Subject: Left-hand jigging reel for our boat anglers

Hello,

We sell tackle to anglers who fish metal jigs straight down from a boat in salt water. They want a small conventional reel that sits on top of the rod and is wound with the left hand. We expect to sell about 1,200 a year. It is a premium product: feel and long service matter more than price.

The jig must fall freely. When a fish takes, the angler must get to a fighting drag with one thumb, without looking and without overshooting it, and still have more drag in reserve. That fighting drag must be adjustable to suit the line. The thumb should never need more than 40 N. Anglers lay the line on the spool with the other thumb. They also want a sound when line runs out, which they can switch off.

The reel should hold 300 m of 0.4 mm braid and take in at least 0.85 m of line per turn of the handle when full. We need at least 80 N of drag on a full spool. The handle must stay still when a fish pulls line at that drag. Strong anglers push on the knob with up to 150 N.

People hold this reel all day, so please keep it under 550 g without line, and no more than 185 mm wide over everything.

It must fit a standard size 22 reel seat. The seat's bed has a radius of 11 mm, and its hoods take a foot 64 to 72 mm long.

It will live in salt spray and rain and be rinsed with fresh water, but it won't be held under water.

Regards,
Product buyer, saltwater tackle

---

**What a falling jig and a running fish ask for**

I take a full spool as line wound to a radius of 25 mm. I design for 90 N of line pull, a little over the 80 N asked. That is 90 × 25 = 2.25 Nm on the spool. The second load is 150 N on the knob.

**Decisions**

1. **Spool.** The line needs 300 m × 0.4² = 48 cm³. The spool is 55.7 mm across with a 17 mm arbor, and holds about 55 cm³ up to 25 mm radius. A 25 mm arbor would hold only about 47 cm³. The spool runs 0.15 mm clear of the frame, so the braid can't slip behind a flange. The flange roots have 7 mm fillets. Without them the far bearing's seat would break through into the line space.

2. **Ratio.** One gear pair of 76 and 12 teeth gives 6.33 to 1, or 2π × 25 × 6.33 = 995 mm per turn. A 5 to 1 pair would give 785 mm and miss the target. With module 0.6 the centres are 26.4 mm apart. An 18-tooth pinion would need a wheel 68 mm across at the same ratio. The crank axis sits below and ahead of the spool axis, which leaves the top open for the thumb. There is no line guide to slow the falling jig.

3. **Where the drag slips.** One choice is a washer stack in the main gear, set by a star wheel. The gear carries 6.33 times the spool's torque, so 80 N needs 12.7 Nm there. With 434 N of clamp, friction of 0.25 and a 15 mm mean radius, that takes eight friction faces, plus a separate clutch for free fall. I choose one 50 mm carbon-fibre washer on the spool's flange, facing a stainless plate. The same face then gives free fall, drag and drive, and one lever can work it.

4. **Lever and cam.** The lever swings 132° and turns a cam with a 4 mm lead, which lifts a follower by 1.47 mm. The first 36° closes a 0.4 mm gap. The other 96° squeezes four disc springs by 1.07 mm, less about 0.3 mm lost in play and give. The springs then clamp with about 434 N, an estimate still to be tested. Without them the whole drag range would lie within about 27° of lever. The ramps rise only 0.094 at their mean radius, so friction holds the lever. A sprung ball also clicks every 12°.

5. **Finding the fighting drag by feel.** The lever's heel meets a sprung button at the strike setting. The thumb presses the button 2 mm to go on to full. On the way back, a 15° ramp under the heel presses it down. A dial on the spool shaft's M3 thread moves the whole drag range. After half a turn in, the shaft's point meets the floor of the dial's hole, before the disc springs can go flat. A full turn would ask too much of the thumb and leave no gap for free fall.

6. **Free fall.** A light coil spring pushes the spool off the plate. Its force runs through the spool bearings' inner rings and a spacer tube, not through their balls.

7. **Pinion.** It is a tube with a 3.2 mm bore, which leaves 0.1 mm round the shaft's 3 mm stem. It turns in a bearing beyond the mesh. On the near side it drives the drag plate's hub through its own teeth, and that hub runs in a bearing in the gear cover. The gears stay in mesh at all times.

8. **Holding the handle still.** Full drag puts 2.25 × 6.33 = 14.3 Nm on the crank shaft. A ratchet of 24 teeth alone would let the knob kick back by up to 15°, or 22 mm. Three roller clutches therefore grip at once, with the ratchet and pawl behind them. They are rated at 15.9 Nm together, where two would stop at 10.6 Nm, or 67 N of line. Two clutches for a 12 mm shaft would hold more, but they need larger bearings, a thicker housing and a sleeve that no longer fits beside the dial. Ratchet, pawl and inner bearing boss sit inside the bell-shaped main gear, which saves width.

9. **Handle.** The crank radius is 85 mm. The third clutch sets the arm 15.6 mm above the dial at full drag, and the arm then steps 7.5 mm inward to bring the knob closer. A push of 150 N winds against 150 × 85 / 6.33 / 25 = 81 N of line. At full drag the angler lifts with the rod and winds on the way down.

10. **Materials.** The frame, side plate, spool, lever and arm are 6061-T6 aluminium, which keeps the mass down. Gears, cam, follower, plate and shafts are 420 stainless steel. The foot is 1.5 mm hard 301 stainless, 70 mm long, with channels of 11 mm radius that bed on the seat.

**Making 1,200 a year without casting tools**

- Frame: turned from bar, then milled for windows and holes, and anodised. The window corners are round for the cutter.
- Side plate and gear cover: milled from plate. Both gear bores are cut in one set-up.
- Spool, drive housing, dial, sleeve and knob stem: turned, then drilled or milled.
- Lever and arm: milled from plate.
- Gears: turned, hobbed, hardened and ground. The hob needs room to run out.
- Cam, follower and drag plate: turned, milled, hardened and ground. The cam's ramps are open from one side, and the plate's toothed hole is broached.
- Foot, ratchet, pawls, click wheel and ring spring: laser-cut sheet. The foot is then pressed in an overbent die.
- Bought: bearings, roller clutches, carbon washer, disc springs, screws, clips, pins and O-rings.

**Order of assembly**

1. Fit the clicker button, its pawl, clip and ring spring in the frame. Then fit the spacers and foot.
2. Press the bearings into the spool with the spacer tube between them. Screw on the friction washer and click wheel.
3. Pin the collar to the spool shaft and load the disc springs. Put the shaft, the spool and the separation spring in the frame.
4. Fit clutches, outer bearing, shield ring and seal to the drive housing, and screw it to the side plate, which already holds the pawl's pin, the pinion bearing and the strike button. Add the inner bearing and drive shaft, then the ratchet, pawl and spring while they can still be seen, then the pinion and main gear.
5. Screw on the gear cover, slide the drag plate onto the pinion, and close the side plate on the frame.
6. Fit the washer, lever, snap ring, cam, follower and dial. The dial's hole starts 0.3 mm shallow. With the lever at its third click, deepen the hole until the dial goes half a turn past the point where plate and washer first touch.
7. Build the knob on the arm. Fit the sleeve, arm, screw and cap.

**Against the brief**

- Left-hand winding: met, the crank is on the angler's left.
- Line capacity: met, 55 cm³ for 48 cm³.
- Line per turn: met, 995 mm.
- Drag of 80 N: to be tested. 0.25 × 434 × 21.5 / 25 = 93 N. At a friction of 0.2 it gives only 75 N, which misses. Turning the dial in by 0.15 mm should bring that to about 85 N, but a new washer gives about an eighth less.
- Thumb force under 40 N: to be tested. At the normal setting it is 434 N × 2.4 mm of cam lead and friction / 38.3 mm = 27 N, plus up to 4 N for a click. With the dial at its stop, half a turn in, the clamp is about 530 N and the thumb needs 530 × 2.4 / 38.3 + 4 = 37 N, still to be measured because the cam's friction is a guess. A full turn would give about 612 N of clamp and 42 N at the thumb, which misses. The dial's hole is deepened to suit each reel, because the parts' tolerances can add up to as much as the half turn. Even at the stop, a new washer with a friction of 0.2 gives barely 80 N, so I need a washer with more grip: the thumb has little force left for more clamp.
- Handle still at full drag: to be tested. The three clutches are rated at 3 × 5.3 = 15.9 Nm together, or 100 N of line, against 14.3 Nm at full drag. That holds only if they share the load evenly, on a track softer than they like. Above it they rely on their reserve and on the pawl.
- Knob load of 150 N: to be tested. The arm's square hole reaches about 230 MPa, near the yield of 6061. Its fatigue strength is only about 97 MPa, so the arm needs a thicker hub on a longer square.
- Mass under 550 g: to be weighed. I aimed at 434 g, and the estimate for the finished pieces is about 500 g. The third clutch, with the longer shaft, housing and sleeve, accounts for 20 g of that.
- Width under 185 mm: met, 178 mm from clicker button to knob cap.
- Reel seat: met, with a 70 mm foot and an 11 mm channel radius.
- Free fall: to be tested, at the normal setting and with the dial at its stop. Half a turn moves the shaft 0.25 mm, which leaves 0.4 − 0.25 = 0.15 mm of gap, less any wobble of washer and plate. A full turn would move it 0.5 mm, and the plate would drag even with the lever back.
- Fighting drag by feel, clicker and spray: to be tested. Only the sleeve and dial have O-rings. Spray can reach the drag plate, and hardened 420 pits in salt, so the plate needs a more resistant steel.
- Price: not costed.

Long service isn't shown, and these weak spots stay open. Full drag is for short spells, because the gear flanks reach about 1,700 MPa against some 1,200 MPa for endless life. They need wider teeth, or a life worked out from the buyer's hours at full drag, which I have yet to ask for. The pinion bearing also carries more than half its static rating as thrust, and must be larger or get a thrust bearing beside it. The clutches run on a 55 HRC track, where 58 HRC would wear better, so the shaft needs a harder steel. With the dial at its stop the drag can reach about 114 N, or 18 Nm at the crank shaft. That is beyond the 90 N that the drive is sized for and the 15.9 Nm of the clutches, and a scale in the angler's hands doesn't prevent it. Either each dial's stop is set by measured drag, or the drive is made for 18 Nm. If the drive gives way, the knob flies back at the hand. Gears, ratchet and pawl of trial reels are therefore proof-loaded through the pinion with a quarter more, 22.5 Nm at the crank shaft, and the clutches left out.

**Proof load before release**

I release the reel only when the trial reels have held that proof load and the open points above are settled.

design.py (build123d, millimetres) builds the pieces and their assembly, and ends with product, the parts list, where each made piece names the folder of its shop programs. Part 1 of 2:

FILE: design.py
"""Left-hand lever drag jigging reel, 6.3 : 1."""
from math import acos, asin, cos, degrees, pi, radians, sin, tan

from build123d import *

# Pieces have z along the spool toward the crank. Stations count from the seam of frame and side plate,
# angles from the angler's side over the top.

# Frame
FRAME_R, BORE_R, END, MID, OPENING, BEVEL = 32.5, 28, -54, -23, 35, 1.1
FLOOR, RECESS, COLLAR_D, COLLAR_FLOOR, PIN_SLOT, PIN_DEEP = -51, (61.4, -49, -43), 8, -55.5, (15, 2.2), 3.5
FLOOR_POCKETS, FLOOR_RIB, POCKET_DEEP = (9, 26.5), 10, 1.5
BAR_TOP, BAR_HIGH, BAR_ARC = {1: -0.7, -1: 5.8}, 7, 32.5  # rear and front crossbar
BAR_HOLE, BAR_HOLES, BAR_PITCH, WINDOW_R = 3.5, 5, 9.6, 5.5
DECK_TOP, DECK_BOTTOM, DECK_LONG, DECK_NECK, DECK_CORNER, DECK_HOLE, DECK_HOLE_AT = -29, -33, 24, 18, 4.5, 6.5, 6.5
SPOKES, VALLEY = 8, 6
SCREW_R, RIM_SCREWS, SCREW_SEAT, SCREW_DEEP = 30.25, (0, 100, 165, 290), 3, 8
# Foot
FOOT_LONG, FOOT_T, WINGS, TONGUE_ROOT, TONGUE_TIP = 70, 1.5, (29, 41.5), 18.5, 13
TONGUE_DROP, TONGUE_LAND, FOOT_SCREWS, SPACER_H = 1, 11, (17, 24), 4.5
SEAT_R, CHANNEL_W, CHANNEL_BLEND = 11, 9, 5  # a size 22 reel seat
# Side plate
FACE, LEDGE, TOP, BLEND = 8, 17, 23, 2
BOSS_R, TIER_R, GEARBOX_R, DROP = 14, 22.5, 25.5, 227
LIP_R, CEILING, GEAR_ROOM_R, GEAR_ROOF, GEAR_BOSS_R, ISLAND_Z = 26.5, 6, 23.6, 15.2, 13, 9.8
COVER_R, COVER_TOP, BRIDGE_D, BRIDGE_Z, CUP_R, CUP_Z, EAR_R, EARS, EAR_T = 24.6, 9, 21.5, 4, 7.2, 1.1, 13.2, (-79, 79), 2
PIVOT_D, PIVOT_TOP, CLIP_ROOT, HEX, PINION_SEAT = 12, 27.8, 11.4, 7, 15.3
POCKETS, POCKET_W, POCKET_TOP, STOP_R, STOP, STOP_TOP, DIMPLE = ((221, 233), (275, 341)), 7, 21.4, 10.3, (212, 242), 25.5, 0.95
STRIKE_R, STRIKE_ANGLE, STRIKE_TOP, STRIKE_D, STRIKE_H, STRIKE_PUSH = 19, 105, 13, 4.6, 5.3, 2
STRIKE_GUIDE, STRIKE_FLOOR = 3, 4.5
# Gears and drive
MODULE, GEAR_TEETH, PINION_TEETH, SHIFT, BACKLASH = 0.6, 76, 12, 0.4, 0.04
CENTRES = MODULE * (GEAR_TEETH + PINION_TEETH) / 2
GEAR_Z, GEAR_W, GEAR_WEB, GEAR_RIM, HUB_D, HUB_T, FLATS, SQUARE, DRIVE_D = 8.4, 6.5, 1, 40.4, 12.5, 4.5, 7.5, 7, 10
RATCHET_TEETH, RATCHET_R, RATCHET_ROOT, RATCHET_T, SHIM_T = 24, 12, 10.6, 2, 0.3
PAWL_PIVOT, PAWL_HEEL, PAWL_HOLE, PAWL_PIN, PAWL_SPRING_AT = (13.6, -6.5), 2.5, 3, (2.5, 10), (14.5, -2.2)
OUTER_Z, CLUTCH_W, END_PLAY, SPLINE_D, SPLINE_BORE, SPLINE_LONG, PINION_BORE = 54.1, 12, 0.15, 8, 6.6, 3.5, 3.2
# Drive housing
NECK_D, TRUMPET_R, TRUMPET_H, COLLAR_R, SHIELD_W = 21, 20.3, 10, 12.2, 4.7
TEAR_R, TEAR_LARGE, TEAR_SMALL, TEAR_FLOOR = 16, (45, 99, 153, 207, 261, 315), (72, 126, 180, 234, 288), 1.3
SLEEVE_GROOVES = 2, 4.5
HOUSING_SCREWS, SEAL_D, SEAL_AT, SKIRT_R = (45, 153, 207, 315), 20, 16.5, 10.85
# Spool and drag
SPOOL_R, ARBOR_R, FLANGE, FLANGE_ROOT, GROOVE_ROOT, GROOVE_W = 27.85, 8.5, 17.9, 14.2, 16.5, 0.4
FILL_RINGS, FILL_STEP = (15, 20), 0.2
GROOVES = [1.45 * k - GROOVE_W / 2 for k in range(-3, 4)]
WASHER_SEAT, WASHER_D, WASHER_T, WASHER_SCREW_R = 19, 50, 1, 9
SPOOL_BORE, NEAR_SEAT, NEAR_ROOM, FAR_SEAT, SPOOL_HUB_R, HUB_END = 11.5, 12, 0.3, -14.3, 13.6, -24.1
DISCS, DISC_D, DISC_BORE, DISC_T, DISC_H, COLLAR_HEAD, THRUST_T, PRESET = 4, 15, 5.2, 0.7, 1.25, 9, 0.5, 0.25
SHAFT_D, STEM_D, SHAFT_END, SHAFT_STEP, THREAD_LONG, DOG, CROSS_PIN, PIN_HOLE = 4.97, 3, -54.4, 2.8, 8, 1.6, 1.85, 2.1
PLATE_FACE, PLATE_DISH, PLATE_RELIEF, PLATE_H = 18, 2.4, 6.8, 11
# Lever, cam and dial
LEVER_ANGLE, SWING, CLICK, CLICK_R, BALL_D = 36, 132, 12, 10.7, 2.5
HUB_R, HUB_H, RIM_R, RIM_H, HEEL_R, HEEL = 12.2, 8, 11.8, 13.5, 17, -9
PAD_AT, PAD_R, PAD_END, FLUTES, FLUTE_D = 38.3, 4.7, -24, range(-90, 91, 30), 2.5
RAMP_FOOT, RAMP_END, HEEL_RAMP = 3.3, 23, 15
LEVER_SLOPE = (14, HUB_H), (29, -2.5), (43, -12.5)
LEVER_FLOOR, CLIP_ROOM, CAM_SEAT, CAM_D, CAM_FLATS, CAM_BASE = 2.5, 15.2, 4.5, 18, 16.4, 1.6
RAMP_R, RAMP_LEAD, RAMP_START, RAMP_ANGLE = (5.5, 8), 4, 5, 142
RIB_R, CUP_H, CUP_FLOOR, FOLLOWER_SHANK, FOLLOWER_BORE, BALL_DEEP, DIAL_SEAL, DIAL_DEEP = 2, 3.7, 0.9, 9.5, 4.8, 7.3, 1.4, 8.6
DIAL_R, DIAL_H, DIAL_RIBS = 12.4, 11, 60
DIAL_HOLLOW = 12.2, 19, 9.4
# Clicker
CLICKER_R, CLICKER_ANGLE, CLICKER_SLIDE, CLICKER_T, CLICKER_H = 22.5, 107, 2, 4, 3.8
RING_R, RING_W, RING_T, RING_TIP, RING_SCREW_R, RING_SCREWS = 17.2, 1.6, 0.8, 1.3, 18.5, (172.5, 187.5)
WHEEL_TEETH, WHEEL_SCREW_R, WHEEL_SCREWS = 18, 11.6, (10, 130, 250)
# Handle
CRANK_R, CRANK_ANGLE, ARM_Z, ARM_T, ARM_CRANK, ARM_BENDS, ARM_BEVEL = 85, 194, 60.6, 5, 7.5, (43, 65), 0.6
CAP_HOLES, CAP_HOLE_R, CAP_SEAT, HEAD_D, HEAD_H = 7, 8.8, 2, 10, 1.3
ARM_HOLE, ARM_HOLES, EYE_D, CAP_RECESS = 5, range(20, 71, 10), 7, (12.4, 1.2)
NUT_D, NUT_FLATS, NUT_T, NUT_THREAD, KNOB_LOW, SPINDLE_HOLLOW = 9.5, 8.8, 2, 3.2, 1.3, 24
STEM_Z, GRIP_Z, GRIP_H, GRIP_R, KNOB_WINDOWS, KNOB_HOLE_R = 1, 24.5, 28.5, 23, 7, 9.5
CORE_D, KNOB_SEAT, KNOB_THREAD, STUB, RELIEF, CAP_HOLLOWS = 14, 33, 10.5, 9.6, 1.6, ((14, 38, 2.2), (14, 30, 3.9))
# Ball bearings: inside, outside, width; seats of pressed rings and pins
SPOOL_BEARING, DRAG_BEARING, PLATE_BEARING, KNOB_BEARING = (5, 13, 4), (5, 19, 6), (5, 10, 4), (6, 10, 3)
PINION_BEARING, BRIDGE_BEARING, INNER_BEARING, OUTER_BEARING = (6, 17, 6), (12, 18, 4), (DRIVE_D, 22, 6), (DRIVE_D, 19, 5)
SPOOL_FIT, DRAG_FIT, PLATE_FIT, KNOB_FIT = (b[1] - 0.01 for b in (SPOOL_BEARING, DRAG_BEARING, PLATE_BEARING, KNOB_BEARING))
PINION_FIT, BRIDGE_FIT, INNER_FIT, OUTER_FIT = (b[1] - 0.01 for b in (PINION_BEARING, BRIDGE_BEARING, INNER_BEARING, OUTER_BEARING))
CLUTCH_FIT, PAWL_FIT, SQUARE_FIT, FLATS_FIT, EYE_FIT = 13.97, PAWL_PIN[0] - 0.02, SQUARE + 0.04, FLATS + 0.05, EYE_D - 0.01
SPINDLE_FIT, HUB_FIT, LEAD_IN = KNOB_BEARING[0] - 0.01, BRIDGE_BEARING[0] - 0.01, 0.3
# Coil springs: outside, wire, active coils, free length, fitted length
SPRINGS = {"Separation spring": (6.4, 0.6, 4, 10, 6.4), "Pawl spring": (2, 0.2, 8, 6.5, 4),
           "Click spring": (2.4, 0.45, 8, 7.3, 6), "Strike spring": (4.2, 0.45, 5, 8.8, 6.3)}

# Stations that follow from these
WASHER_Z = MID + WASHER_SEAT
PLATE_Z = WASHER_Z + WASHER_T
PINION_Z = PLATE_Z + PLATE_H - SPLINE_LONG
PINION_TOP = PINION_SEAT + PINION_BEARING[2]
THRUST_Z = MID + FAR_SEAT - DRAG_BEARING[2] - THRUST_T
COLLAR_Z = THRUST_Z - DISCS * DISC_H
RATCHET_Z = GEAR_Z + GEAR_WEB
SQUARE_Z = RATCHET_Z + RATCHET_T
INNER_Z = SQUARE_Z + SHIM_T
JOURNAL = OUTER_Z + OUTER_BEARING[2] + SHIM_T + END_PLAY - SQUARE_Z  # the sleeve is clamped on its shoulder, clear of the bearings
SHAFT_SQUARES, TAPPED = (HUB_T + RATCHET_T - 0.2, 5.8), 9
SLEEVE_Z = TOP + TRUMPET_H + SHIELD_W + 0.3
SKIRT_H = SQUARE_Z + JOURNAL - SLEEVE_Z
STRIKE_Z = STRIKE_FLOOR + SPRINGS["Strike spring"][4]
STRIKE_CLIP = STRIKE_GUIDE - 0.5 - STRIKE_Z
CLICKER_CLIP = FLOOR - END + CLICKER_T + 0.25
LEVER_Z = TOP + 0.5
CLIP_Z = LEVER_Z + LEVER_FLOOR + 0.05
FOLLOWER_Z = LEVER_Z + CAM_SEAT + CAM_BASE + RAMP_LEAD * (RAMP_START + LEVER_ANGLE) / 360 + RIB_R
DIAL_Z = FOLLOWER_Z + CUP_FLOOR
SHAFT_LONG = DIAL_Z + DIAL_DEEP - PRESET - SHAFT_END  # its point stops the dial before the disc springs go flat
SPINDLE_Z = ARM_Z - ARM_CRANK + ARM_T
PAWL_ANGLE = CRANK_ANGLE - 2 * 360 / RATCHET_TEETH
CUT, BASE = Mode.SUBTRACT, (Align.CENTER, Align.CENTER, Align.MIN)


def polar(r, angle):
    return r * cos(radians(angle)), r * sin(radians(angle))


DRIVE = Pos(polar(CENTRES, DROP))
PAWL = DRIVE * Rot(Z=PAWL_ANGLE)


def outline(*points):
    """A face through points; a third number is the radius of the arc that arrives there (+ clockwise)."""
    with BuildLine() as line:
        for a, b in zip(points, points[1:] + points[:1]):
            RadiusArc(a[:2], b[:2], b[2]) if len(b) > 2 else Line(a[:2], b)
    face = Face(line.wire())
    return face if face.normal_at().Z > 0 else -face


def pear(r0, r1, length):
    """Two circles on the x axis and their tangents."""
    a = degrees(acos((r0 - r1) / length))
    (x0, y0), (x1, y1) = polar(r0, a), polar(r1, a)
    return outline((x0, -y0), (-r0, 0, r0), (x0, y0, r0), (length + x1, y1), (length + r1, 0, r1), (length + x1, -y1, r1))


def turned(*points, mode=Mode.ADD):
    """Revolves a half section of (r, z) points."""
    revolve(Plane.XZ * outline(*points), Axis.Z, mode=mode)


def rod(d, z0, z1, mode=Mode.ADD):
    with Locations((0, 0, min(z0, z1))):
        Cylinder(d / 2, abs(z1 - z0), align=BASE, mode=mode)


def bore(d, z0, z1):
    rod(d, z0, z1, CUT)


def groove(root, z, width):
    turned((root / 2, z), (FRAME_R, z), (FRAME_R, z + width), (root / 2, z + width), mode=CUT)


def seat(d, floor, mouth):
    """A bearing's bore, with a lead-in."""
    lead = LEAD_IN if floor > mouth else -LEAD_IN
    turned((0, floor), (d / 2, floor), (d / 2, mouth + lead), (d / 2 + LEAD_IN, mouth), (0, mouth), mode=CUT)


def square_hole():
    Box(SQUARE_FIT, SQUARE_FIT, 60, mode=CUT)


def flats_outline():
    """The hole of main gear and ratchet: its corners centre them on the ground drive shaft."""
    with BuildSketch() as hole:
        Rectangle(FLATS_FIT, FLATS_FIT)
        Rectangle(DRIVE_D + 0.01, DRIVE_D + 0.01, rotation=45, mode=Mode.INTERSECT)
    return hole.sketch


def around(r, angles):
    return Locations(*[Rot(Z=a) * Pos(r, 0) for a in angles])


def teeth(count, shift, blank=False, play=0):
    """Outline of a 20 degree involute spur gear with a tooth on the x axis, or of its blank."""
    pitch = MODULE * count / 2
    base, root, tip = pitch * cos(radians(20)), pitch + MODULE * (shift - 1.25), pitch + MODULE * (shift + 1)
    if blank:
        return Face(Wire.make_circle(tip))
    involute = lambda r: tan(a := acos(min(base / r, 1))) - a
    thick = MODULE * (pi / 2 + 2 * shift * tan(radians(20))) - BACKLASH + play
    half = lambda r: degrees(thick / 2 / pitch + involute(pitch) - involute(r))
    flank = root, pitch + MODULE * shift / 2, tip
    rise, fall = (Edge.make_three_point_arc(*[polar(r, side * half(r)) for r in flank]) for side in (-1, 1))
    tooth = rise, Edge.make_line(rise @ 1, fall @ 1), fall, Edge.make_line(fall @ 0, polar(root, 360 / count - half(root)))
    return Face(Wire([e.rotate(Axis.Z, 360 * k / count) for k in range(count) for e in tooth]))


# Body

def crossbar_plane(side):
    return Plane((0, BAR_TOP[side], MID), (0, 0, -side), (side, 0, 0))


def crossbar_holes():
    r = BAR_ARC - BAR_HIGH / 2
    return [Vector(polar(r, BAR_PITCH * (k - BAR_HOLES // 2) - 90)) + (0, BAR_ARC - BAR_HIGH) for k in range(BAR_HOLES)]


DECK = Plane((0, DECK_BOTTOM, MID), (1, 0, 0), (0, 1, 0))


def frame_blank():
    with BuildPart() as blank:
        turned((0, FLOOR), (BORE_R, FLOOR), (BORE_R, 0), (FRAME_R, 0), (FRAME_R, END + 4.8), (27, END),
               (23, END), (21.5, END - 1.5), (0, END - 2.5, 232))
        bore(*RECESS)
        bore(COLLAR_D + 0.05, COLLAR_FLOOR, FLOOR)
    return blank.part


def make_frame():
    with BuildPart() as frame:
        add(frame_blank())
        for side in BAR_TOP:  # the open top
            with BuildSketch(crossbar_plane(side)):
                SlotOverall(100, OPENING, rotation=90, align=(Align.MIN, Align.CENTER))
            extrude(amount=40, mode=CUT)
        on_outside = lambda e: all(abs(Vector((e @ t).X, (e @ t).Y).length - FRAME_R) < 0.01 for t in (0, 0.5, 1))
        chamfer([e for e in frame.edges() if on_outside(e) and abs(e.center().Z - MID) < 18 and e.geom_type != GeomType.LINE], BEVEL)
        for side in BAR_TOP:  # windows and holes that leave the crossbars
            with BuildSketch(crossbar_plane(side)) as window:
                Rectangle(OPENING, 50, align=(Align.CENTER, Align.MAX))
                with Locations((0, BAR_ARC - BAR_HIGH)):
                    Circle(BAR_ARC, mode=CUT)
                fillet(window.vertices().filter_by_position(Axis.Y, -BAR_HIGH + 1, 0), WINDOW_R)
                with Locations(crossbar_holes()):
                    Circle(BAR_HOLE / 2)
            extrude(amount=40, mode=CUT)
        with BuildSketch(DECK) as deck:  # foot platform
            Rectangle(DECK_LONG, OPENING)
            chamfer(deck.vertices(), DECK_CORNER)
            Rectangle(DECK_NECK, OPENING)  # the chamfers end square to the rings
            with GridLocations(*FOOT_SCREWS, 2, 2):
                Circle(1.5, mode=CUT)
            with GridLocations(2 * DECK_HOLE_AT, 0, 2, 1):
                Circle(DECK_HOLE / 2, mode=CUT)
        extrude(amount=DECK_TOP - DECK_BOTTOM)
        with BuildSketch(Plane.XY.offset(END).rotated((0, 0, CLICKER_ANGLE))):  # valleys between the raised spokes
            with PolarLocations(20, SPOKES, 180 / SPOKES):
                SlotOverall(22, VALLEY)
            with Locations((CLICKER_R, 0)):
                SlotOverall(20, 14)
        extrude(amount=-3, mode=CUT)
        with BuildSketch(Plane.XY.offset(FLOOR).rotated((0, 0, CLICKER_ANGLE))):
            with Locations((CLICKER_R - CLICKER_SLIDE / 2, 0)):
                SlotCenterToCenter(CLICKER_SLIDE, 3.1)
            SlotOverall(*PIN_SLOT, rotation=-CLICKER_ANGLE)
        extrude(amount=-PIN_DEEP, mode=CUT)
        with BuildSketch(Plane.XY.offset(FLOOR).rotated((0, 0, CLICKER_ANGLE))) as pockets:  # beside the rib that carries the clicker
            Circle(FLOOR_POCKETS[1])
            Circle(FLOOR_POCKETS[0], mode=CUT)
            Rectangle(2 * BORE_R, FLOOR_RIB, mode=CUT)
            fillet(pockets.vertices(), 5.5)
        extrude(amount=-POCKET_DEEP, mode=CUT)
        with Locations(Rot(Z=CLICKER_ANGLE)), around(RING_SCREW_R, RING_SCREWS):
            bore(2, END - 3, FLOOR)
        with around(SCREW_R, RIM_SCREWS):
            bore(2.5, -SCREW_DEEP, 0)
    return frame.part


def foot_outline():
    with BuildSketch() as plan:
        RectangleRounded(*WINGS, 7)
        x, tip = WINGS[0] / 2, FOOT_LONG / 2
        half = [(x, -TONGUE_ROOT / 2), (tip, -TONGUE_TIP / 2), (tip, TONGUE_TIP / 2), (x, TONGUE_ROOT / 2)]
        add(outline(*half, *[(-u, -v) for u, v in half]))
        fillet(plan.vertices().filter_by(lambda v: abs(v.X) > tip - 1), 3)
        with GridLocations(*FOOT_SCREWS, 2, 2):
            Circle(1.7, mode=CUT)
        with GridLocations(10, 0, 2, 1):
            Circle(3, mode=CUT)
        with GridLocations(0, 34, 1, 2):  # for a rod clamp
            Circle(2.5, mode=CUT)
    return plan.sketch


def foot_form(t, r=SEAT_R):
    """A layer t thick on the foot's underside: flat wings, and tongues with a level channel that beds on the reel seat."""
    wrap = asin(CHANNEL_W / 2 / r)
    edge, margin = [(k * sin(wrap), k * (cos(wrap) - 1)) for k in (r, r + CHANNEL_BLEND)]
    points = [(-10, margin[1]), (-margin[0], margin[1]), (-edge[0], edge[1]), edge, margin, (10, margin[1])]
    arcs = [(), (), (-CHANNEL_BLEND,), (r,), (-CHANNEL_BLEND,), ()]
    under = [(y, z - TONGUE_DROP, *arc) for (y, z), arc in zip(points, arcs)]
    over = [(y, z - TONGUE_DROP + t, *[-a for a in arc]) for (y, z), arc in zip(points[::-1], arcs)]
    with BuildPart() as form:
        root = outline(*[(p[0], 0) for p in under], *[(p[0], t) for p in over])
        lands = [Plane.YZ.offset(x) * outline(*under, *over) for x in (FOOT_LONG / 2 - TONGUE_LAND, FOOT_LONG / 2 + 1)]
        loft([Plane.YZ.offset(WINGS[0] / 2) * root, *lands], ruled=True)
        mirror(about=Plane.YZ)
        with Locations((0, 0, t / 2)):
            Box(WINGS[0], WINGS[1] + 4, abs(t))
    return form.part


def make_foot():
    """The tongues go under the hoods of a size 22 reel seat."""
    with BuildPart() as foot:
        add(foot_form(FOOT_T))
        extrude(foot_outline(), 10, both=True, mode=Mode.INTERSECT)
    return foot.part


def make_foot_spacer():
    with BuildPart() as spacer:
        rod(5.5, 0, SPACER_H)
        bore(3.2, 0, SPACER_H)
    return spacer.part


def cover_outline(play=0):
    """What the gear cover shuts of the side plate: the rooms of main gear and pinion."""
    with BuildSketch() as plan:
        with Locations(Rot(Z=180)):
            Circle(BRIDGE_D / 2 - play)
        with Locations((CENTRES, 0)):
            Circle(COVER_R - play)
        fillet(plan.vertices().filter_by(lambda v: abs(v.Y) > 1), 2 + play)
    return plan.sketch

def make_side_plate():
    tier = Rot(Z=DROP) * pear(BOSS_R, TIER_R, CENTRES)
    with BuildSketch() as bosses:
        add([tier, Rot(Z=STRIKE_ANGLE) * pear(5.5, 5.5, STRIKE_R)])
        fillet(bosses.vertices().sort_by_distance(polar(BOSS_R - 1, STRIKE_ANGLE))[:2], 3)
    with BuildPart() as plate:
        rod(120, -2, FACE)
        with BuildSketch(Plane.XY.offset(FACE)):  # root of the housing, blended into the disc
            add(bosses.sketch)
            with Locations(DRIVE):
                Circle(GEARBOX_R)
        extrude(amount=BLEND + 1)
        fillet(plate.faces().filter_by(Plane.XY).sort_by(Axis.Z)[1].inner_wires()[0].edges(), BLEND)
        turned((0, -1.2), (BORE_R - 0.03, -1.2), (BORE_R - 0.03, 0), (FRAME_R, 0), (FRAME_R, 3.5), (BORE_R, FACE), (BORE_R, TOP), (0, TOP), mode=Mode.INTERSECT)
        with Locations(DRIVE):
            rod(2 * GEARBOX_R, FACE, LEDGE)
        chamfer(plate.edges().group_by(Axis.Z)[-1], 2.5)
        extrude(Pos(Z=FACE) * bosses.sketch, STRIKE_TOP - FACE)
        extrude(Pos(Z=FACE) * tier, TOP - FACE)
        top = plate.faces().sort_by(Axis.Z)[-1]
        chamfer(top.edges(), 3.5 * tan(radians(30)), 3.5, reference=top)
        rod(PIVOT_D, TOP, PIVOT_TOP)
        with around(SCREW_R, RIM_SCREWS):
            bore(5.5, SCREW_SEAT, FACE + BLEND)
            bore(2.7, 0, SCREW_SEAT)
        # room for the drag plate, with a lug that guides the strike button
        bore(2 * LIP_R, -2, STRIKE_GUIDE)
        with BuildSketch(Plane.XY.offset(STRIKE_GUIDE)) as room:
            Circle(LIP_R)
            add(Rot(Z=STRIKE_ANGLE) * Pos(STRIKE_R, 0) * pear(3.3, 3.3, 10), mode=CUT)
            fillet(room.vertices().filter_by(lambda v: Vector(v).length > LIP_R - 1).sort_by_distance(polar(LIP_R, STRIKE_ANGLE))[:2], 2)
        extrude(amount=CEILING - STRIKE_GUIDE, mode=CUT)
        with around(STRIKE_R, [STRIKE_ANGLE]):
            bore(STRIKE_D + 0.1, STRIKE_FLOOR, STRIKE_TOP)
            bore(2.6, 0, STRIKE_TOP)
        # seat of the gear cover, and the gear room
        extrude(Rot(Z=DROP) * Pos(Z=-2) * cover_outline(), COVER_TOP + 2, mode=CUT)
        with around(EAR_R, [DROP + a for a in EARS]):
            bore(2.5, CEILING, CEILING + 5.5)
        bore(BRIDGE_D, 0, GEAR_ROOF)
        with Locations(DRIVE):
            bore(2 * GEAR_ROOM_R, 0, GEAR_ROOF)
        # inside the main gear's rim: the bearing's boss, and an island with the pawl's pocket
        with BuildSketch(PAWL * Pos(Z=ISLAND_Z)):
            SlotArc(Edge.make_circle(15.5, start_angle=-36, end_angle=-2), 8.6)
        extrude(amount=GEAR_ROOF - ISLAND_Z)
        with BuildSketch(PAWL * Pos(Z=ISLAND_Z)):
            Circle(GEAR_BOSS_R)
            add(Pos(PAWL_PIVOT) * Rot(Z=95) * pear(PAWL_HEEL + 0.15, 3.3, 5))  # the pawl's heel bears in this socket, and its pin only guides it
            with Locations(PAWL_SPRING_AT):
                RectangleRounded(2 * SPRINGS["Pawl spring"][4], 2.6, 0.75)
        extrude(amount=INNER_Z - ISLAND_Z, mode=CUT)
        with Locations(PAWL * Pos(PAWL_PIVOT)):
            bore(PAWL_FIT, ISLAND_Z, ISLAND_Z + PAWL_PIN[1])
        with Locations(DRIVE):
            rod(2 * GEAR_BOSS_R, INNER_Z, GEAR_ROOF)
            bore(INNER_FIT, 0, TOP)
            with around(TEAR_R, [DROP - 180 + a for a in HOUSING_SCREWS]):
                bore(2.5, GEAR_ROOF, TOP)
        with BuildSketch(DRIVE * Pos(Z=GEAR_ROOF)):  # lightening pockets
            for start, end in POCKETS:
                SlotArc(Edge.make_circle(GEAR_BOSS_R + POCKET_W / 2, start_angle=start, end_angle=end), POCKET_W)
        extrude(amount=POCKET_TOP - GEAR_ROOF, mode=CUT)
        # pinion bearing, follower guide, groove for the lever's clip, lever stop and click dimples
        add(Pos(Z=CLIP_Z) * make_ring(CLIP_ROOT, PIVOT_D + 1, 1.1), mode=CUT)
        bore(PINION_FIT, 0, PINION_TOP)
        bore(12, 0, PINION_TOP + 0.5)
        with BuildSketch():
            RegularPolygon(HEX / 2 + 0.08, 6, major_radius=False)
        extrude(amount=PIVOT_TOP, mode=CUT)
        with BuildSketch(Plane.XY.offset(TOP)):
            SlotArc(Edge.make_circle(STOP_R, start_angle=STOP[0], end_angle=STOP[1]), 2)
        extrude(amount=STOP_TOP - TOP)
        with Locations((0, 0, TOP - DIMPLE / 2)), around(CLICK_R, range(0, SWING + 1, CLICK)):
            Cone(0, DIMPLE, DIMPLE, mode=CUT)
    return plate.part


def make_gear_cover():
    """It shuts the gear room, and is the bridge for the pinion's second bearing."""
    plan, floor = cover_outline(0.03), FACE - 1
    with BuildPart() as cover:
        with BuildSketch(Plane.XY.offset(0.05)) as wall:  # over the frame's ring, with a cup for the main gear's hub
            Circle(BORE_R + 1)
            Circle(BORE_R - 0.5, mode=CUT)
            with Locations((CENTRES, 0)):
                Circle(CUP_R + 1.2)
            fillet(wall.vertices().filter_by(lambda v: abs(v.Y) > 1), 2)
        extrude(amount=floor)
        rod(BRIDGE_D - 0.5, BRIDGE_Z - 0.8, floor)
        rod(120, floor, COVER_TOP)
        extrude(plan, COVER_TOP, mode=Mode.INTERSECT)
        with BuildSketch(Plane.XY.offset(CEILING - EAR_T)):
            for angle in EARS:
                add(Rot(Z=angle) * pear(8, 2.4, EAR_R))
        extrude(amount=FACE - CEILING + EAR_T)
        extrude(Pos(Z=CEILING) * (Face(Wire.make_circle(2 * EAR_R)) - plan), FACE, mode=CUT)
        with around(EAR_R, EARS):
            bore(2.7, 0, CEILING)
        bore(BRIDGE_FIT, BRIDGE_Z, COVER_TOP)
        bore(BRIDGE_FIT - 1.6, 0, FACE)
        with Locations((CENTRES, 0)):
            bore(2 * GEAR_ROOM_R, FACE, COVER_TOP)
            bore(2 * CUP_R, CUP_Z, FACE)
    return cover.part


# Spool and drag

def fill_line(r):
    """Station of a fill ring's step in the flange."""
    return FLANGE_ROOT + (FLANGE - FLANGE_ROOT) * (r - ARBOR_R) / (SPOOL_R - ARBOR_R) + FILL_STEP


def make_spool():
    with BuildPart() as spool:
        turned((0, HUB_END), (SPOOL_HUB_R, HUB_END), (SPOOL_HUB_R, -FLANGE - 1), (SPOOL_R, -FLANGE - 1), (SPOOL_R, -FLANGE), (ARBOR_R, -FLANGE_ROOT),
               (ARBOR_R, FLANGE_ROOT), (SPOOL_R, FLANGE), (SPOOL_R, WASHER_SEAT + 0.5), (0, WASHER_SEAT + 0.5))
        fillet(spool.edges().filter_by(GeomType.CIRCLE).sort_by(SortBy.RADIUS)[:2], 7)
        for z in GROOVES:
            groove(GROOVE_ROOT, z, GROOVE_W)
        for r in FILL_RINGS:
            groove(2 * r, -fill_line(r), 2 * fill_line(r))
        # seats of washer, bearings and click wheel; the near bearing goes in as far as the spacer tube
        bore(WASHER_D + 1, WASHER_SEAT, WASHER_SEAT + 2)
        bore(SPOOL_BORE, FAR_SEAT, NEAR_SEAT)
        seat(SPOOL_FIT, NEAR_SEAT - NEAR_ROOM, WASHER_SEAT)
        seat(DRAG_FIT, FAR_SEAT, HUB_END)
        with PolarLocations(WASHER_SCREW_R, 3):
            bore(2, WASHER_SEAT - 4.4, WASHER_SEAT)
        with around(WHEEL_SCREW_R, WHEEL_SCREWS):
            bore(2, HUB_END, HUB_END + 4.4)
    return spool.part


def cross_hole(d):
    with Locations(Pos(Z=CROSS_PIN) * Rot(Y=90)):
        bore(d, -COLLAR_D, COLLAR_D)


def make_spool_shaft():
    with BuildPart() as shaft:
        rod(SHAFT_D, 0, SHAFT_STEP - SHAFT_END)
        turned((0, 0), (STEM_D / 2, 0), (STEM_D / 2, SHAFT_LONG - DOG - 0.5), (1, SHAFT_LONG - DOG), (1, SHAFT_LONG), (0, SHAFT_LONG))  # M3 with a dog point
        cross_hole(PIN_HOLE)  # the pin is tight in the collar only
    return shaft.part


def make_shaft_collar():
    with BuildPart() as collar:
        high = COLLAR_Z - SHAFT_END
        rod(COLLAR_D, 0, high)
        rod(COLLAR_HEAD, high - 1, high)
        bore(5, 0, high)
        cross_hole(2)
    return collar.part


def make_spacer_tube():
    with BuildPart() as tube:
        rod(6.5, 0, NEAR_SEAT - FAR_SEAT)
        bore(5.2, 0, NEAR_SEAT - FAR_SEAT)
    return tube.part


def make_friction_washer():
    with BuildPart() as washer:
        rod(WASHER_D, 0, WASHER_T)
        bore(13.5, 0, WASHER_T)
        with PolarLocations(WASHER_SCREW_R, 3):
            bore(2.2, 0, WASHER_T)
    return washer.part


def spline_outline():
    """The drag plate's hole, which takes the pinion's twelve teeth and centres on their ground tips."""
    with BuildSketch() as hole:
        add(teeth(PINION_TEETH, SHIFT, play=0.1))
        Circle(SPLINE_D / 2 + 0.015, mode=Mode.INTERSECT)
        Circle(SPLINE_BORE / 2)
    return hole.sketch


def make_drag_plate():
    floor = PLATE_DISH + PLATE_BEARING[2]
    with BuildPart() as plate:
        turned((PLATE_FACE, 0), (WASHER_D / 2, 0), (WASHER_D / 2, 0.8), (11.5, PLATE_DISH + 1), (6.5, PLATE_DISH + 1.5), (6.5, floor - 1),
               (HUB_FIT / 2, floor - 1), (HUB_FIT / 2, PLATE_H), (0, PLATE_H), (0, PLATE_DISH), (11.5, PLATE_DISH), (PLATE_FACE - 0.5, 1))
        seat(PLATE_FIT, floor, PLATE_DISH)
        bore(SPLINE_D + 0.6, 0, PLATE_RELIEF)
        extrude(spline_outline(), PLATE_H, mode=CUT)
    return plate.part


# Drive

def make_pinion(blank=False):
    """The step in its teeth takes the drag plate's thrust."""
    with BuildPart() as pinion:
        extrude(teeth(PINION_TEETH, SHIFT, blank), PINION_SEAT - PINION_Z)
        groove(SPLINE_D, 0, SPLINE_LONG)
        rod(PINION_BEARING[0], 0, PINION_TOP - PINION_Z)
        bore(PINION_BORE, 0, PINION_TOP - PINION_Z)  # clear of the spool shaft
    return pinion.part


def make_main_gear(blank=False):
    """A bell round ratchet, pawl and bearing; its closed web keeps the pawl in its pocket."""
    with BuildPart() as gear:
        extrude(teeth(GEAR_TEETH, -SHIFT, blank), GEAR_W)
        bore(GEAR_RIM, GEAR_WEB, GEAR_W)
        rod(HUB_D, GEAR_WEB - HUB_T, 0)
        extrude(flats_outline(), HUB_T, both=True, mode=CUT)
    return gear.part


def make_drive_shaft():
    low, high = -SHAFT_SQUARES[0], JOURNAL + SHAFT_SQUARES[1]
    with BuildPart() as shaft:
        with Locations((0, 0, low)):
            Box(SQUARE, SQUARE, high - low, align=BASE)
            Box(FLATS, FLATS, -low, align=BASE)
        rod(DRIVE_D, 0, JOURNAL)
        turned((0, low), (DRIVE_D / 2, low), (DRIVE_D / 2, JOURNAL), (4.85, JOURNAL), (4.85, high), (0, high), mode=Mode.INTERSECT)
        bore(3.3, low, high)
        bore(4, low, low + TAPPED)
        bore(4, high - TAPPED, high)
    return shaft.part


def make_ratchet():
    pitch = 360 / RATCHET_TEETH
    tooth = (RATCHET_ROOT, 0), (RATCHET_R, 0), (RATCHET_R, 2.5), (RATCHET_ROOT, pitch - 2)
    with BuildPart() as ratchet:
        extrude(outline(*[polar(r, a + k * pitch) for k in range(RATCHET_TEETH) for r, a in tooth]), RATCHET_T)
        extrude(flats_outline(), RATCHET_T, mode=CUT)
        with PolarLocations(7.3, 4):
            bore(3.4, 0, RATCHET_T)
    return ratchet.part


def make_ratchet_pawl():
    reach, nose, back = -PAWL_PIVOT[1] - 0.15, RATCHET_ROOT - PAWL_PIVOT[0], PAWL_SPRING_AT[0] - PAWL_PIVOT[0]
    with BuildPart() as pawl:
        with BuildSketch() as plan:
            add(outline((back, 0), (back, reach - 0.6), (nose + 2.5, reach), (nose + 0.1, reach), (nose + 0.1, reach - 0.3), (nose + 1.4, 3.9), (nose + 1.4, 0)))
            Circle(PAWL_HEEL)
            fillet(plan.vertices().filter_by_position(Axis.Y, 1, 4), 1)
            Circle(PAWL_HOLE / 2, mode=CUT)
        extrude(amount=RATCHET_T)
    return pawl.part


def make_drive_housing():
    low, high, neck, spigot = INNER_Z + INNER_BEARING[2] - TOP, OUTER_Z - TOP, NECK_D / 2, INNER_FIT / 2 - 0.01
    top = high + OUTER_BEARING[2] - 0.3
    with BuildPart() as housing:
        turned((0, low), (spigot, low), (spigot, 0), (TRUMPET_R, 0), (TRUMPET_R, 0.6), (COLLAR_R + 0.2, TRUMPET_H, 22),
               (neck, TRUMPET_H), (neck, top - 0.3), (neck - 0.3, top), (0, top))
        with Locations((CENTRES, 0)):
            bore(2 * HUB_R + 1, 0, TRUMPET_H)
        with around(TEAR_R, TEAR_LARGE):
            bore(5, TEAR_FLOOR, TRUMPET_H)
        with around(TEAR_R, TEAR_SMALL):
            bore(3.5, TEAR_FLOOR, TRUMPET_H)
        # screws, seal, clutches and outer bearing
        with around(TEAR_R, HOUSING_SCREWS):
            bore(2.7, 0, TEAR_FLOOR)
        groove(SEAL_D, SEAL_AT - 0.7, 1.4)
        seat(CLUTCH_FIT, low, high)
        seat(OUTER_FIT, high, top)
    return housing.part


def make_shield():
    with BuildPart() as shield:
        rod(2 * COLLAR_R, 0, SHIELD_W)
        chamfer(shield.edges().filter_by(GeomType.CIRCLE), 0.3)
        bore(NECK_D - 0.04, 0, SHIELD_W)
    return shield.part


def make_sleeve():
    high = ARM_Z - SLEEVE_Z
    with BuildPart() as sleeve:
        turned((SKIRT_R + 0.3, 0), (COLLAR_R - 0.4, 0), (COLLAR_R, 0.4), (COLLAR_R, high - 1.5), (COLLAR_R - 1.5, high),
               (0, high), (0, SKIRT_H), (SKIRT_R, SKIRT_H), (SKIRT_R, 0.8))
        for z in SLEEVE_GROOVES:
            groove(2 * COLLAR_R - 0.5, z, 0.6)
        square_hole()
    return sleeve.part


# Drag control

def cam_outline(play=0):
    with BuildSketch() as plan:
        Circle((CAM_D + play) / 2)
        Rectangle(CAM_FLATS + play, 30, mode=Mode.INTERSECT)
        fillet(plan.vertices(), 2.5)
    return plan.sketch


def make_lever():
    with BuildPart() as lever:
        with BuildSketch(Plane.XY.offset(HEEL)):
            add(outline((9, -8), (21, -3.3, 19), (PAD_AT, -4.4, 70), (PAD_AT, 4.4), (21, 3.3, 70), (9, 8, 19)))
        extrude(amount=HUB_H - HEEL)
        bore(2 * HEEL_R, HEEL, 0)
        with Locations((PAD_AT, 0)):
            rod(2 * PAD_R, PAD_END, 0)
        chamfer(lever.edges().group_by(Axis.Z)[0], 0.8)
        with Locations((PAD_AT, 0)), around(PAD_R + 0.8, FLUTES):
            bore(FLUTE_D, PAD_END, 0)
        with BuildSketch(Plane.XZ):
            with BuildLine():
                slope = ThreePointArc(*LEVER_SLOPE)
                Polyline(slope @ 1, (50, LEVER_SLOPE[2][1]), (50, HUB_H), slope @ 0)
            make_face()
        extrude(amount=10, both=True, mode=CUT)
        rod(2 * HUB_R, 0, HUB_H)
        rod(2 * RIM_R, HUB_H, RIM_H)
        with BuildSketch(Plane.XZ):
            with Locations((22, -2.8)):
                SlotOverall(9, 3.5, rotation=-35)
        extrude(amount=10, both=True, mode=CUT)
        # pivot, room for the clip, cam seat, click ball and stop slot
        bore(PIVOT_D + 0.06, 0, RIM_H)
        bore(CLIP_ROOM, LEVER_FLOOR, RIM_H)
        extrude(Pos(Z=CAM_SEAT) * cam_outline(0.2), RIM_H, mode=CUT)
        bore(21.6, RIM_H - 2, RIM_H)
        with Locations(Pos(RAMP_END, RAMP_FOOT, HEEL) * Rot(X=-HEEL_RAMP)):  # rides back over the strike button
            Box(10, 10, 3, align=Align.MAX, mode=CUT)
        with Locations((CLICK_R, 0)):
            bore(BALL_D + 0.1, 0, BALL_DEEP)
        with BuildSketch():
            SlotArc(Edge.make_circle(STOP_R, start_angle=STOP[0] - SWING + 0.5, end_angle=STOP[1] - 0.5), 2.2)
        extrude(amount=2.3, mode=CUT)
    return lever.part


def make_lever_washer():
    with BuildPart() as washer:
        rod(17.6, 0, LEVER_Z - TOP)
        bore(PIVOT_D + 0.2, 0, LEVER_Z - TOP)
    return washer.part


def make_cam():
    """Two ramps, which rise clockwise from the x axis."""
    with BuildPart() as cam:
        with BuildSketch(Plane.XZ):
            with Locations((RAMP_R[1], CAM_BASE - 0.02)):
                Rectangle(3, 2, align=Align.MAX)
        sweep(path=Edge.make_helix(RAMP_LEAD, RAMP_LEAD * RAMP_ANGLE / 360, RAMP_R[1], lefthand=True), is_frenet=True)
        add(Rot(Z=180) * cam.part)
        extrude(Rot(Z=-RAMP_START) * cam_outline(), CAM_BASE)
        split(bisect_by=Plane.XY)
        bore(2 * RAMP_R[0], 0, CAM_BASE + RAMP_LEAD)
    return cam.part


def make_follower():
    with BuildPart() as follower:
        with Locations(Rot(Y=90)):
            rod(2 * RIB_R, -9, 9)
        rod(2 * RAMP_R[1], -RIB_R, CUP_H, Mode.INTERSECT)
        rod(2 * RAMP_R[1], 0, CUP_H)
        rod(2 * RAMP_R[0] - 1, -RIB_R - 0.2, 0)
        with BuildSketch():
            RegularPolygon(HEX / 2, 6, major_radius=False)
        extrude(amount=-FOLLOWER_SHANK)
        turned((0, CUP_FLOOR), (6.025, CUP_FLOOR), (6.025, CUP_H - 0.5), (6.3, CUP_H), (0, CUP_H), mode=CUT)
        bore(FOLLOWER_BORE, -FOLLOWER_SHANK, -1)
        bore(STEM_D + 0.2, -1, CUP_H)  # steadies the spool shaft's stem
    return follower.part


def make_dial():
    with BuildPart() as dial:
        turned((0, 0), (5.9, 0), (5.9, 3.1), (10.6, 3.1), (10.6, 6.6), (DIAL_R - 0.4, 6.6), (DIAL_R, 7), (DIAL_R, 10),
               (DIAL_R - 0.5, 10.5), (0, DIAL_H, -142))
        with PolarLocations(DIAL_R + 0.2, DIAL_RIBS):
            bore(1, 6.5, DIAL_H)
        add(make_ring(*DIAL_HOLLOW), mode=CUT)
        groove(10.35, DIAL_SEAL - 0.7, 1.4)
        bore(STEM_D, 0, DIAL_DEEP)  # M3, with a flat floor that stops the preset, deepened to suit each reel
    return dial.part


def make_strike_button():
    with BuildPart() as button:
        rod(STRIKE_D, 0, STRIKE_H)
        fillet(button.edges().sort_by(Axis.Z)[-1], 0.6)
        # a shoulder that stops it, and the stem with its groove for the E-clip
        rod(3.1, STRIKE_FLOOR + STRIKE_PUSH - STRIKE_Z, 0)
        rod(2.5, STRIKE_CLIP - 0.8, 0)
        groove(1.9, STRIKE_CLIP, 0.55)
    return button.part

# Clicker

def make_clicker_button():
    with BuildPart() as button:
        turned((0, 0), (4.8, 0), (4.8, -0.4), (3.6, -2, -2.5), (3.4, -CLICKER_H), (0, -CLICKER_H))
        fillet(button.edges().sort_by(Axis.Z)[0], 1)
        rod(3, 0, CLICKER_CLIP + 1.4)
        groove(2.3, CLICKER_CLIP, 0.65)  # E-clip
    return button.part


def make_clicker_pawl():
    """The ring spring's tips lie beside its nose when it is off; slid in over a low crest, they centre it by its neck."""
    side = (0, 0.85), (-3.4, 0.85), (-4.1, 1.25), (-5.4, 0.7)
    with BuildPart() as pawl:
        with BuildSketch() as plan:
            add(outline(*side, (-5.4, -0.7, -0.7), *[(x, -y) for x, y in side[2::-1]]))
            Circle(2.7)
            fillet(plan.vertices().filter_by_position(Axis.X, -3.5, -2), 0.5)
            Circle(1.6, mode=CUT)
        extrude(amount=CLICKER_T)
    return pawl.part


def make_ring_spring():
    """Its round tips are drawn 0.2 into the pawl's nose."""
    gap = degrees(RING_TIP / RING_R)
    with BuildPart() as spring:
        with BuildSketch():
            SlotArc(Edge.make_circle(RING_R, start_angle=gap, end_angle=360 - gap), RING_W)
            SlotArc(Edge.make_circle(RING_SCREW_R, start_angle=RING_SCREWS[0], end_angle=RING_SCREWS[1]), 4.6)
            with around(RING_SCREW_R, RING_SCREWS):
                Circle(1.1, mode=CUT)
        extrude(amount=RING_T)
    return spring.part


def make_click_wheel():
    pitch = 360 / WHEEL_TEETH
    tooth = (13.4, -6), (13.4, 6), (15, pitch / 2 - 1.5), (15, pitch / 2 + 1.5)
    with BuildPart() as wheel:
        extrude(outline(*[polar(r, a + k * pitch) for k in range(WHEEL_TEETH) for r, a in tooth]), 1)
        bore(18.5, 0, 1)
        with around(WHEEL_SCREW_R, WHEEL_SCREWS):
            bore(2.2, 0, 1)
    return wheel.part


# Handle

def arm_profile():
    a, b = ARM_BENDS
    with BuildSketch() as side:
        low = (-20, 0), (a, 0), (b, -ARM_CRANK), (100, -ARM_CRANK)
        add(outline(*low, *[(x, z + ARM_T) for x, z in low[::-1]]))
        fillet(side.vertices().filter_by_position(Axis.X, a, b), 30)
    return side.sketch


def make_arm():
    with BuildPart() as arm:
        with BuildSketch() as plan:
            add(pear(8, 6.3, CRANK_R))
            Circle(12.4)
            fillet(plan.vertices().filter_by_position(Axis.X, 1, 12), 10)
        extrude(amount=10, both=True)
        extrude(Plane.XZ * arm_profile(), 15, both=True, mode=Mode.INTERSECT)
        chamfer([e for e in arm.edges() if abs((e % 0.5).Z) < 0.9 and abs((e % 0.5).Y) < 0.999 or e.geom_type == GeomType.CIRCLE], ARM_BEVEL)
        with BuildSketch():
            with Locations([(x, 0) for x in ARM_HOLES]):
                Circle(ARM_HOLE / 2)
            with Locations((CRANK_R, 0)):
                Circle(EYE_D / 2)
            with Locations((CAP_HOLE_R, 0)):
                Circle(1)
        extrude(amount=10, both=True, mode=CUT)
        square_hole()
    return arm.part


def make_handle_cap():
    with BuildPart() as cap:
        turned((0, 0), (11.8, 0), (12.1, 0.3), (12.1, 2), (5.5, 6, -16), (0, 6.3, -50))
        with PolarLocations(CAP_HOLE_R, CAP_HOLES):
            bore(2.8, 0, 7)
        with PolarLocations(CAP_HOLE_R, CAP_HOLES, 180 / CAP_HOLES):
            bore(1.6, 0, 7)
        # seat of the lock screw, and a socket that locks the handle screw
        with Locations((CAP_HOLE_R, 0)):
            bore(4.3, CAP_SEAT, 7)
        bore(CAP_RECESS[0], 0, CAP_RECESS[1])
        with BuildSketch() as socket:
            RegularPolygon(3.75, 6, major_radius=False)
            fillet(socket.vertices(), 1.1)
        extrude(amount=4.2, mode=CUT)
    return cap.part


def make_spindle():
    """It comes through the arm from the inner side, and a ring nut clamps the arm against its head."""
    top, shoulder = STEM_Z + KNOB_SEAT + 3.05, STEM_Z + KNOB_LOW
    with BuildPart() as spindle:
        rod(HEAD_D, -ARM_T - HEAD_H, -ARM_T)
        chamfer(spindle.edges().sort_by(Axis.Z)[0], 0.5)
        rod(EYE_FIT, -ARM_T, shoulder)  # ends in M7 x 0.5
        rod(SPINDLE_FIT, shoulder, top)
        bore(3, top - 8, top)
        bore(2.5, top - SPINDLE_HOLLOW, top)
    return spindle.part


def make_spindle_nut():
    with BuildPart() as nut:
        add(make_ring(EYE_D, NUT_D, NUT_T))
        Box(NUT_FLATS, 20, 20, mode=Mode.INTERSECT)
    return nut.part


def make_knob_stem():
    top = GRIP_Z + GRIP_H
    with BuildPart() as stem:
        turned((0, 0.2), (5.6, 0.2), (6, 0.6), (6, 5), (5.1, 6.5), (5.1, GRIP_Z - 3.2), (7.8, GRIP_Z - 0.3, 3), (7.8, GRIP_Z),
               (CORE_D / 2, GRIP_Z), (CORE_D / 2, top), (0, top))
        # bearing seats and the cap's M12 x 1 thread
        bore(8, 0, top)
        bore(KNOB_FIT, 0, KNOB_LOW + KNOB_BEARING[2])
        bore(KNOB_FIT, KNOB_SEAT, top)
        bore(11, KNOB_SEAT + 4, top)
        bore(12, top - KNOB_THREAD, top)
    return stem.part


def make_grip():
    with BuildPart() as grip:
        turned((0, 0), (8.8, 0), (GRIP_R, 22.5, -25), (GRIP_R - 0.7, GRIP_H, -25), (0, GRIP_H))
        bore(CORE_D + 0.1, 0, GRIP_H)
    return grip.part


def knob_cap_blank():
    with BuildPart() as blank:
        turned((0, -STUB), (5.4, -STUB), (6, 0.6 - STUB), (6, 0), (GRIP_R - 1, 0), (GRIP_R - 1, 0.6), (19, 3.8, -9), (18, 3.8), (8, 7.4, -45), (0, 7.8, -80))
        groove(10.6, -RELIEF, RELIEF)  # of the M12 x 1 thread
        bore(8.5, -STUB, 4.5)
    return blank.part


def make_knob_cap():
    with BuildPart() as cap:
        add(knob_cap_blank())
        add([make_ring(*hollow) for hollow in CAP_HOLLOWS], mode=CUT)
        with BuildSketch():
            with PolarLocations(9, KNOB_WINDOWS):
                add(pear(1.6, 3.8, 4))
            with PolarLocations(KNOB_HOLE_R, KNOB_WINDOWS, 180 / KNOB_WINDOWS):
                Circle(1.2)
        extrude(amount=8, mode=CUT)
    return cap.part


# Springs and standard parts

def make_ring(inside, outside, width):
    with BuildPart() as ring:
        rod(outside, 0, width)
        bore(inside, 0, width)
    return ring.part


def make_spring(name):
    outside, wire, _, _, fitted = SPRINGS[name]
    return make_ring(outside - 2 * wire, outside, fitted)


def make_bearing(inside, outside, width):
    """Inner and outer ring."""
    split = inside + 0.32 * (outside - inside)
    return make_ring(inside, split, width), make_ring(split + 0.6, outside, width)


def make_disc_springs():
    """Two opposed pairs, which bear on collar and thrust washer with their inner edges."""
    inner, outer = DISC_BORE / 2, DISC_D / 2
    section = (inner, 0), (inner + 0.3, 0), (outer, DISC_H - DISC_T), (outer, DISC_H), (outer - 0.3, DISC_H), (inner, DISC_T)
    with BuildPart() as stack:
        for k in range(DISCS):
            turned(*[(r, k * DISC_H + (DISC_H - z if k % 2 else z)) for r, z in section])
    return stack.part


def make_screw(d, length, head_d, head_h, crown, key=0):
    """With a hexagon socket of that key size, or else a cross recess."""
    with BuildPart() as screw:
        rod(head_d, 0, head_h)
        fillet(screw.edges().sort_by(Axis.Z)[-1], crown)
        rod(d, -length, 0)
        with BuildSketch(Plane.XY.offset(head_h)):
            if key:
                RegularPolygon(key / 2, 6, major_radius=False)
            else:
                Rectangle(d, d / 4)
                Rectangle(d / 4, d)
        extrude(amount=-0.6 * head_h, mode=CUT)
    return screw.part


def make_handle_screw():
    with BuildPart() as screw:
        with BuildSketch():
            RegularPolygon(3.5, 6, major_radius=False)
        extrude(amount=2.8)
        rod(4, -8, 0)
    return screw.part


def make_e_clip(inside, outside, t):
    with BuildPart() as clip:
        add(make_ring(inside, outside, t))
        Box(outside, 0.8 * inside, 2, align=(Align.MIN, Align.CENTER, Align.CENTER), mode=CUT)
    return clip.part


def make_snap_ring():
    with BuildPart() as ring:
        add(make_ring(CLIP_ROOT, 14, 1))
        Box(PIVOT_D, 2, 2, align=(Align.MIN, Align.CENTER, Align.CENTER), mode=CUT)
    return ring.part


def make_pin(d, length):
    with BuildPart() as pin:
        rod(d, 0, length)
        chamfer(pin.edges().filter_by(GeomType.CIRCLE), 0.2)
    return pin.part


def make_o_ring(inside, cord):
    with BuildPart() as ring:
        Torus((inside + cord) / 2, cord / 2)
    return ring.part


def make_click_ball():
    with BuildPart() as ball:
        Sphere(BALL_D / 2)
    return ball.part


if __name__ == "__main__":
    CRANK = DRIVE * Rot(Z=CRANK_ANGLE)
    KNOB = CRANK * Pos(CRANK_R, 0)
    REEL = Plane((0, 0, GRIP_R - KNOB.position.Y), (0, -1, 0), (-1, 0, 0)).location
    HOUSING, COVER, LEVER, CLICKER = DRIVE * Rot(Z=DROP - 180), Rot(Z=DROP), Rot(Z=LEVER_ANGLE), Rot(Z=CLICKER_ANGLE)
    PINION = Rot(Z=DROP + (180 - (CRANK_ANGLE - DROP + 180) * GEAR_TEETH) / PINION_TEETH)
    STRIKE, BUTTON, FLIP = Rot(Z=STRIKE_ANGLE) * Pos(STRIKE_R, 0), CLICKER * Pos(CLICKER_R, 0), Rot(X=180)
    BALL, BALL_Z = LEVER * Pos(CLICK_R, 0), TOP - DIMPLE + BALL_D / 2**0.5
    PAWL_SPRING = PAWL * Pos(*PAWL_SPRING_AT, INNER_Z - 1.1) * Rot(Y=90)
    FOOT_Z, KNOB_Z, HUB_Z = -SPACER_H - FOOT_T, SPINDLE_Z + STEM_Z, RATCHET_Z - HUB_T

    def at(z, place=Pos()):
        return REEL * place * Pos(Z=z)

    def on_deck(z):
        return [REEL * DECK.location * p * Pos(Z=z) for p in GridLocations(*FOOT_SCREWS, 2, 2)]

    spool_inner, spool_outer = make_bearing(*SPOOL_BEARING)
    drag_inner, drag_outer = make_bearing(*DRAG_BEARING)
    plate_inner, plate_outer = make_bearing(*PLATE_BEARING)
    bridge_inner, bridge_outer = make_bearing(*BRIDGE_BEARING)
    pinion_inner, pinion_outer = make_bearing(*PINION_BEARING)
    gear_inner, gear_outer = make_bearing(*INNER_BEARING)
    crank_inner, crank_outer = make_bearing(*OUTER_BEARING)
    knob_inner, knob_outer = make_bearing(*KNOB_BEARING)
    spacer, shim = make_foot_spacer(), make_ring(DRIVE_D + 0.05, 12, SHIM_T)
    clutch = make_ring(DRIVE_D + 0.06, 14, CLUTCH_W)  # its rollers are drawn just clear of the shaft
    rim_screw, foot_screw = make_screw(2.5, 8, 4.5, 2.5, 0.25, 2), make_screw(3, 10, 5.6, 2.4, 1.2)
    housing_screw, small_screw = make_screw(2.5, 6, 4.7, 1.4, 1.2, 1.5), make_screw(2, 4, 4, 1.6, 0.8)

    assembly = Compound(children=[
        at(0) * make_frame(),  # Frame-1
        at(0) * make_side_plate(),  # Side plate-1
        at(0, COVER) * make_gear_cover(),  # Gear cover-1
        at(BRIDGE_Z) * bridge_inner,  # Bridge bearing inner-1
        at(BRIDGE_Z) * bridge_outer,  # Bridge bearing outer-1
        *[at(SCREW_SEAT, p) * rim_screw for p in around(SCREW_R, RIM_SCREWS)],  # Rim screw
        at(FOOT_Z, DECK.location) * make_foot(),  # Foot-1
        *[p * spacer for p in on_deck(-SPACER_H)],  # Foot spacer
        *[p * FLIP * foot_screw for p in on_deck(FOOT_Z)],  # Foot screw
        at(MID, CLICKER) * make_spool(),  # Spool-1
        at(WASHER_Z, CLICKER) * make_friction_washer(),  # Friction washer-1
        at(MID + HUB_END - 1, CLICKER) * make_click_wheel(),  # Click wheel-1
        *[at(PLATE_Z, CLICKER * p) * small_screw for p in PolarLocations(WASHER_SCREW_R, 3)],  # Small screw
        *[at(MID + HUB_END - 1, CLICKER * p) * FLIP * small_screw for p in around(WHEEL_SCREW_R, WHEEL_SCREWS)],  # Small screw
        *[at(FLOOR + RING_T, CLICKER * p) * small_screw for p in around(RING_SCREW_R, RING_SCREWS)],  # Small screw
        at(THRUST_Z + THRUST_T) * drag_inner,  # Drag bearing inner-1
        at(THRUST_Z + THRUST_T) * drag_outer,  # Drag bearing outer-1
        at(MID + NEAR_SEAT) * spool_inner,  # Spool bearing inner-1
        at(MID + NEAR_SEAT) * spool_outer,  # Spool bearing outer-1
        at(PLATE_Z + PLATE_DISH) * plate_inner,  # Plate bearing inner-1
        at(PLATE_Z + PLATE_DISH) * plate_outer,  # Plate bearing outer-1
        at(SHAFT_END) * make_spool_shaft(),  # Spool shaft-1
        at(SHAFT_END) * make_shaft_collar(),  # Shaft collar-1
        at(SHAFT_END + CROSS_PIN) * Rot(Y=90) * Pos(Z=-7) * make_pin(2, 14),  # Cross pin-1
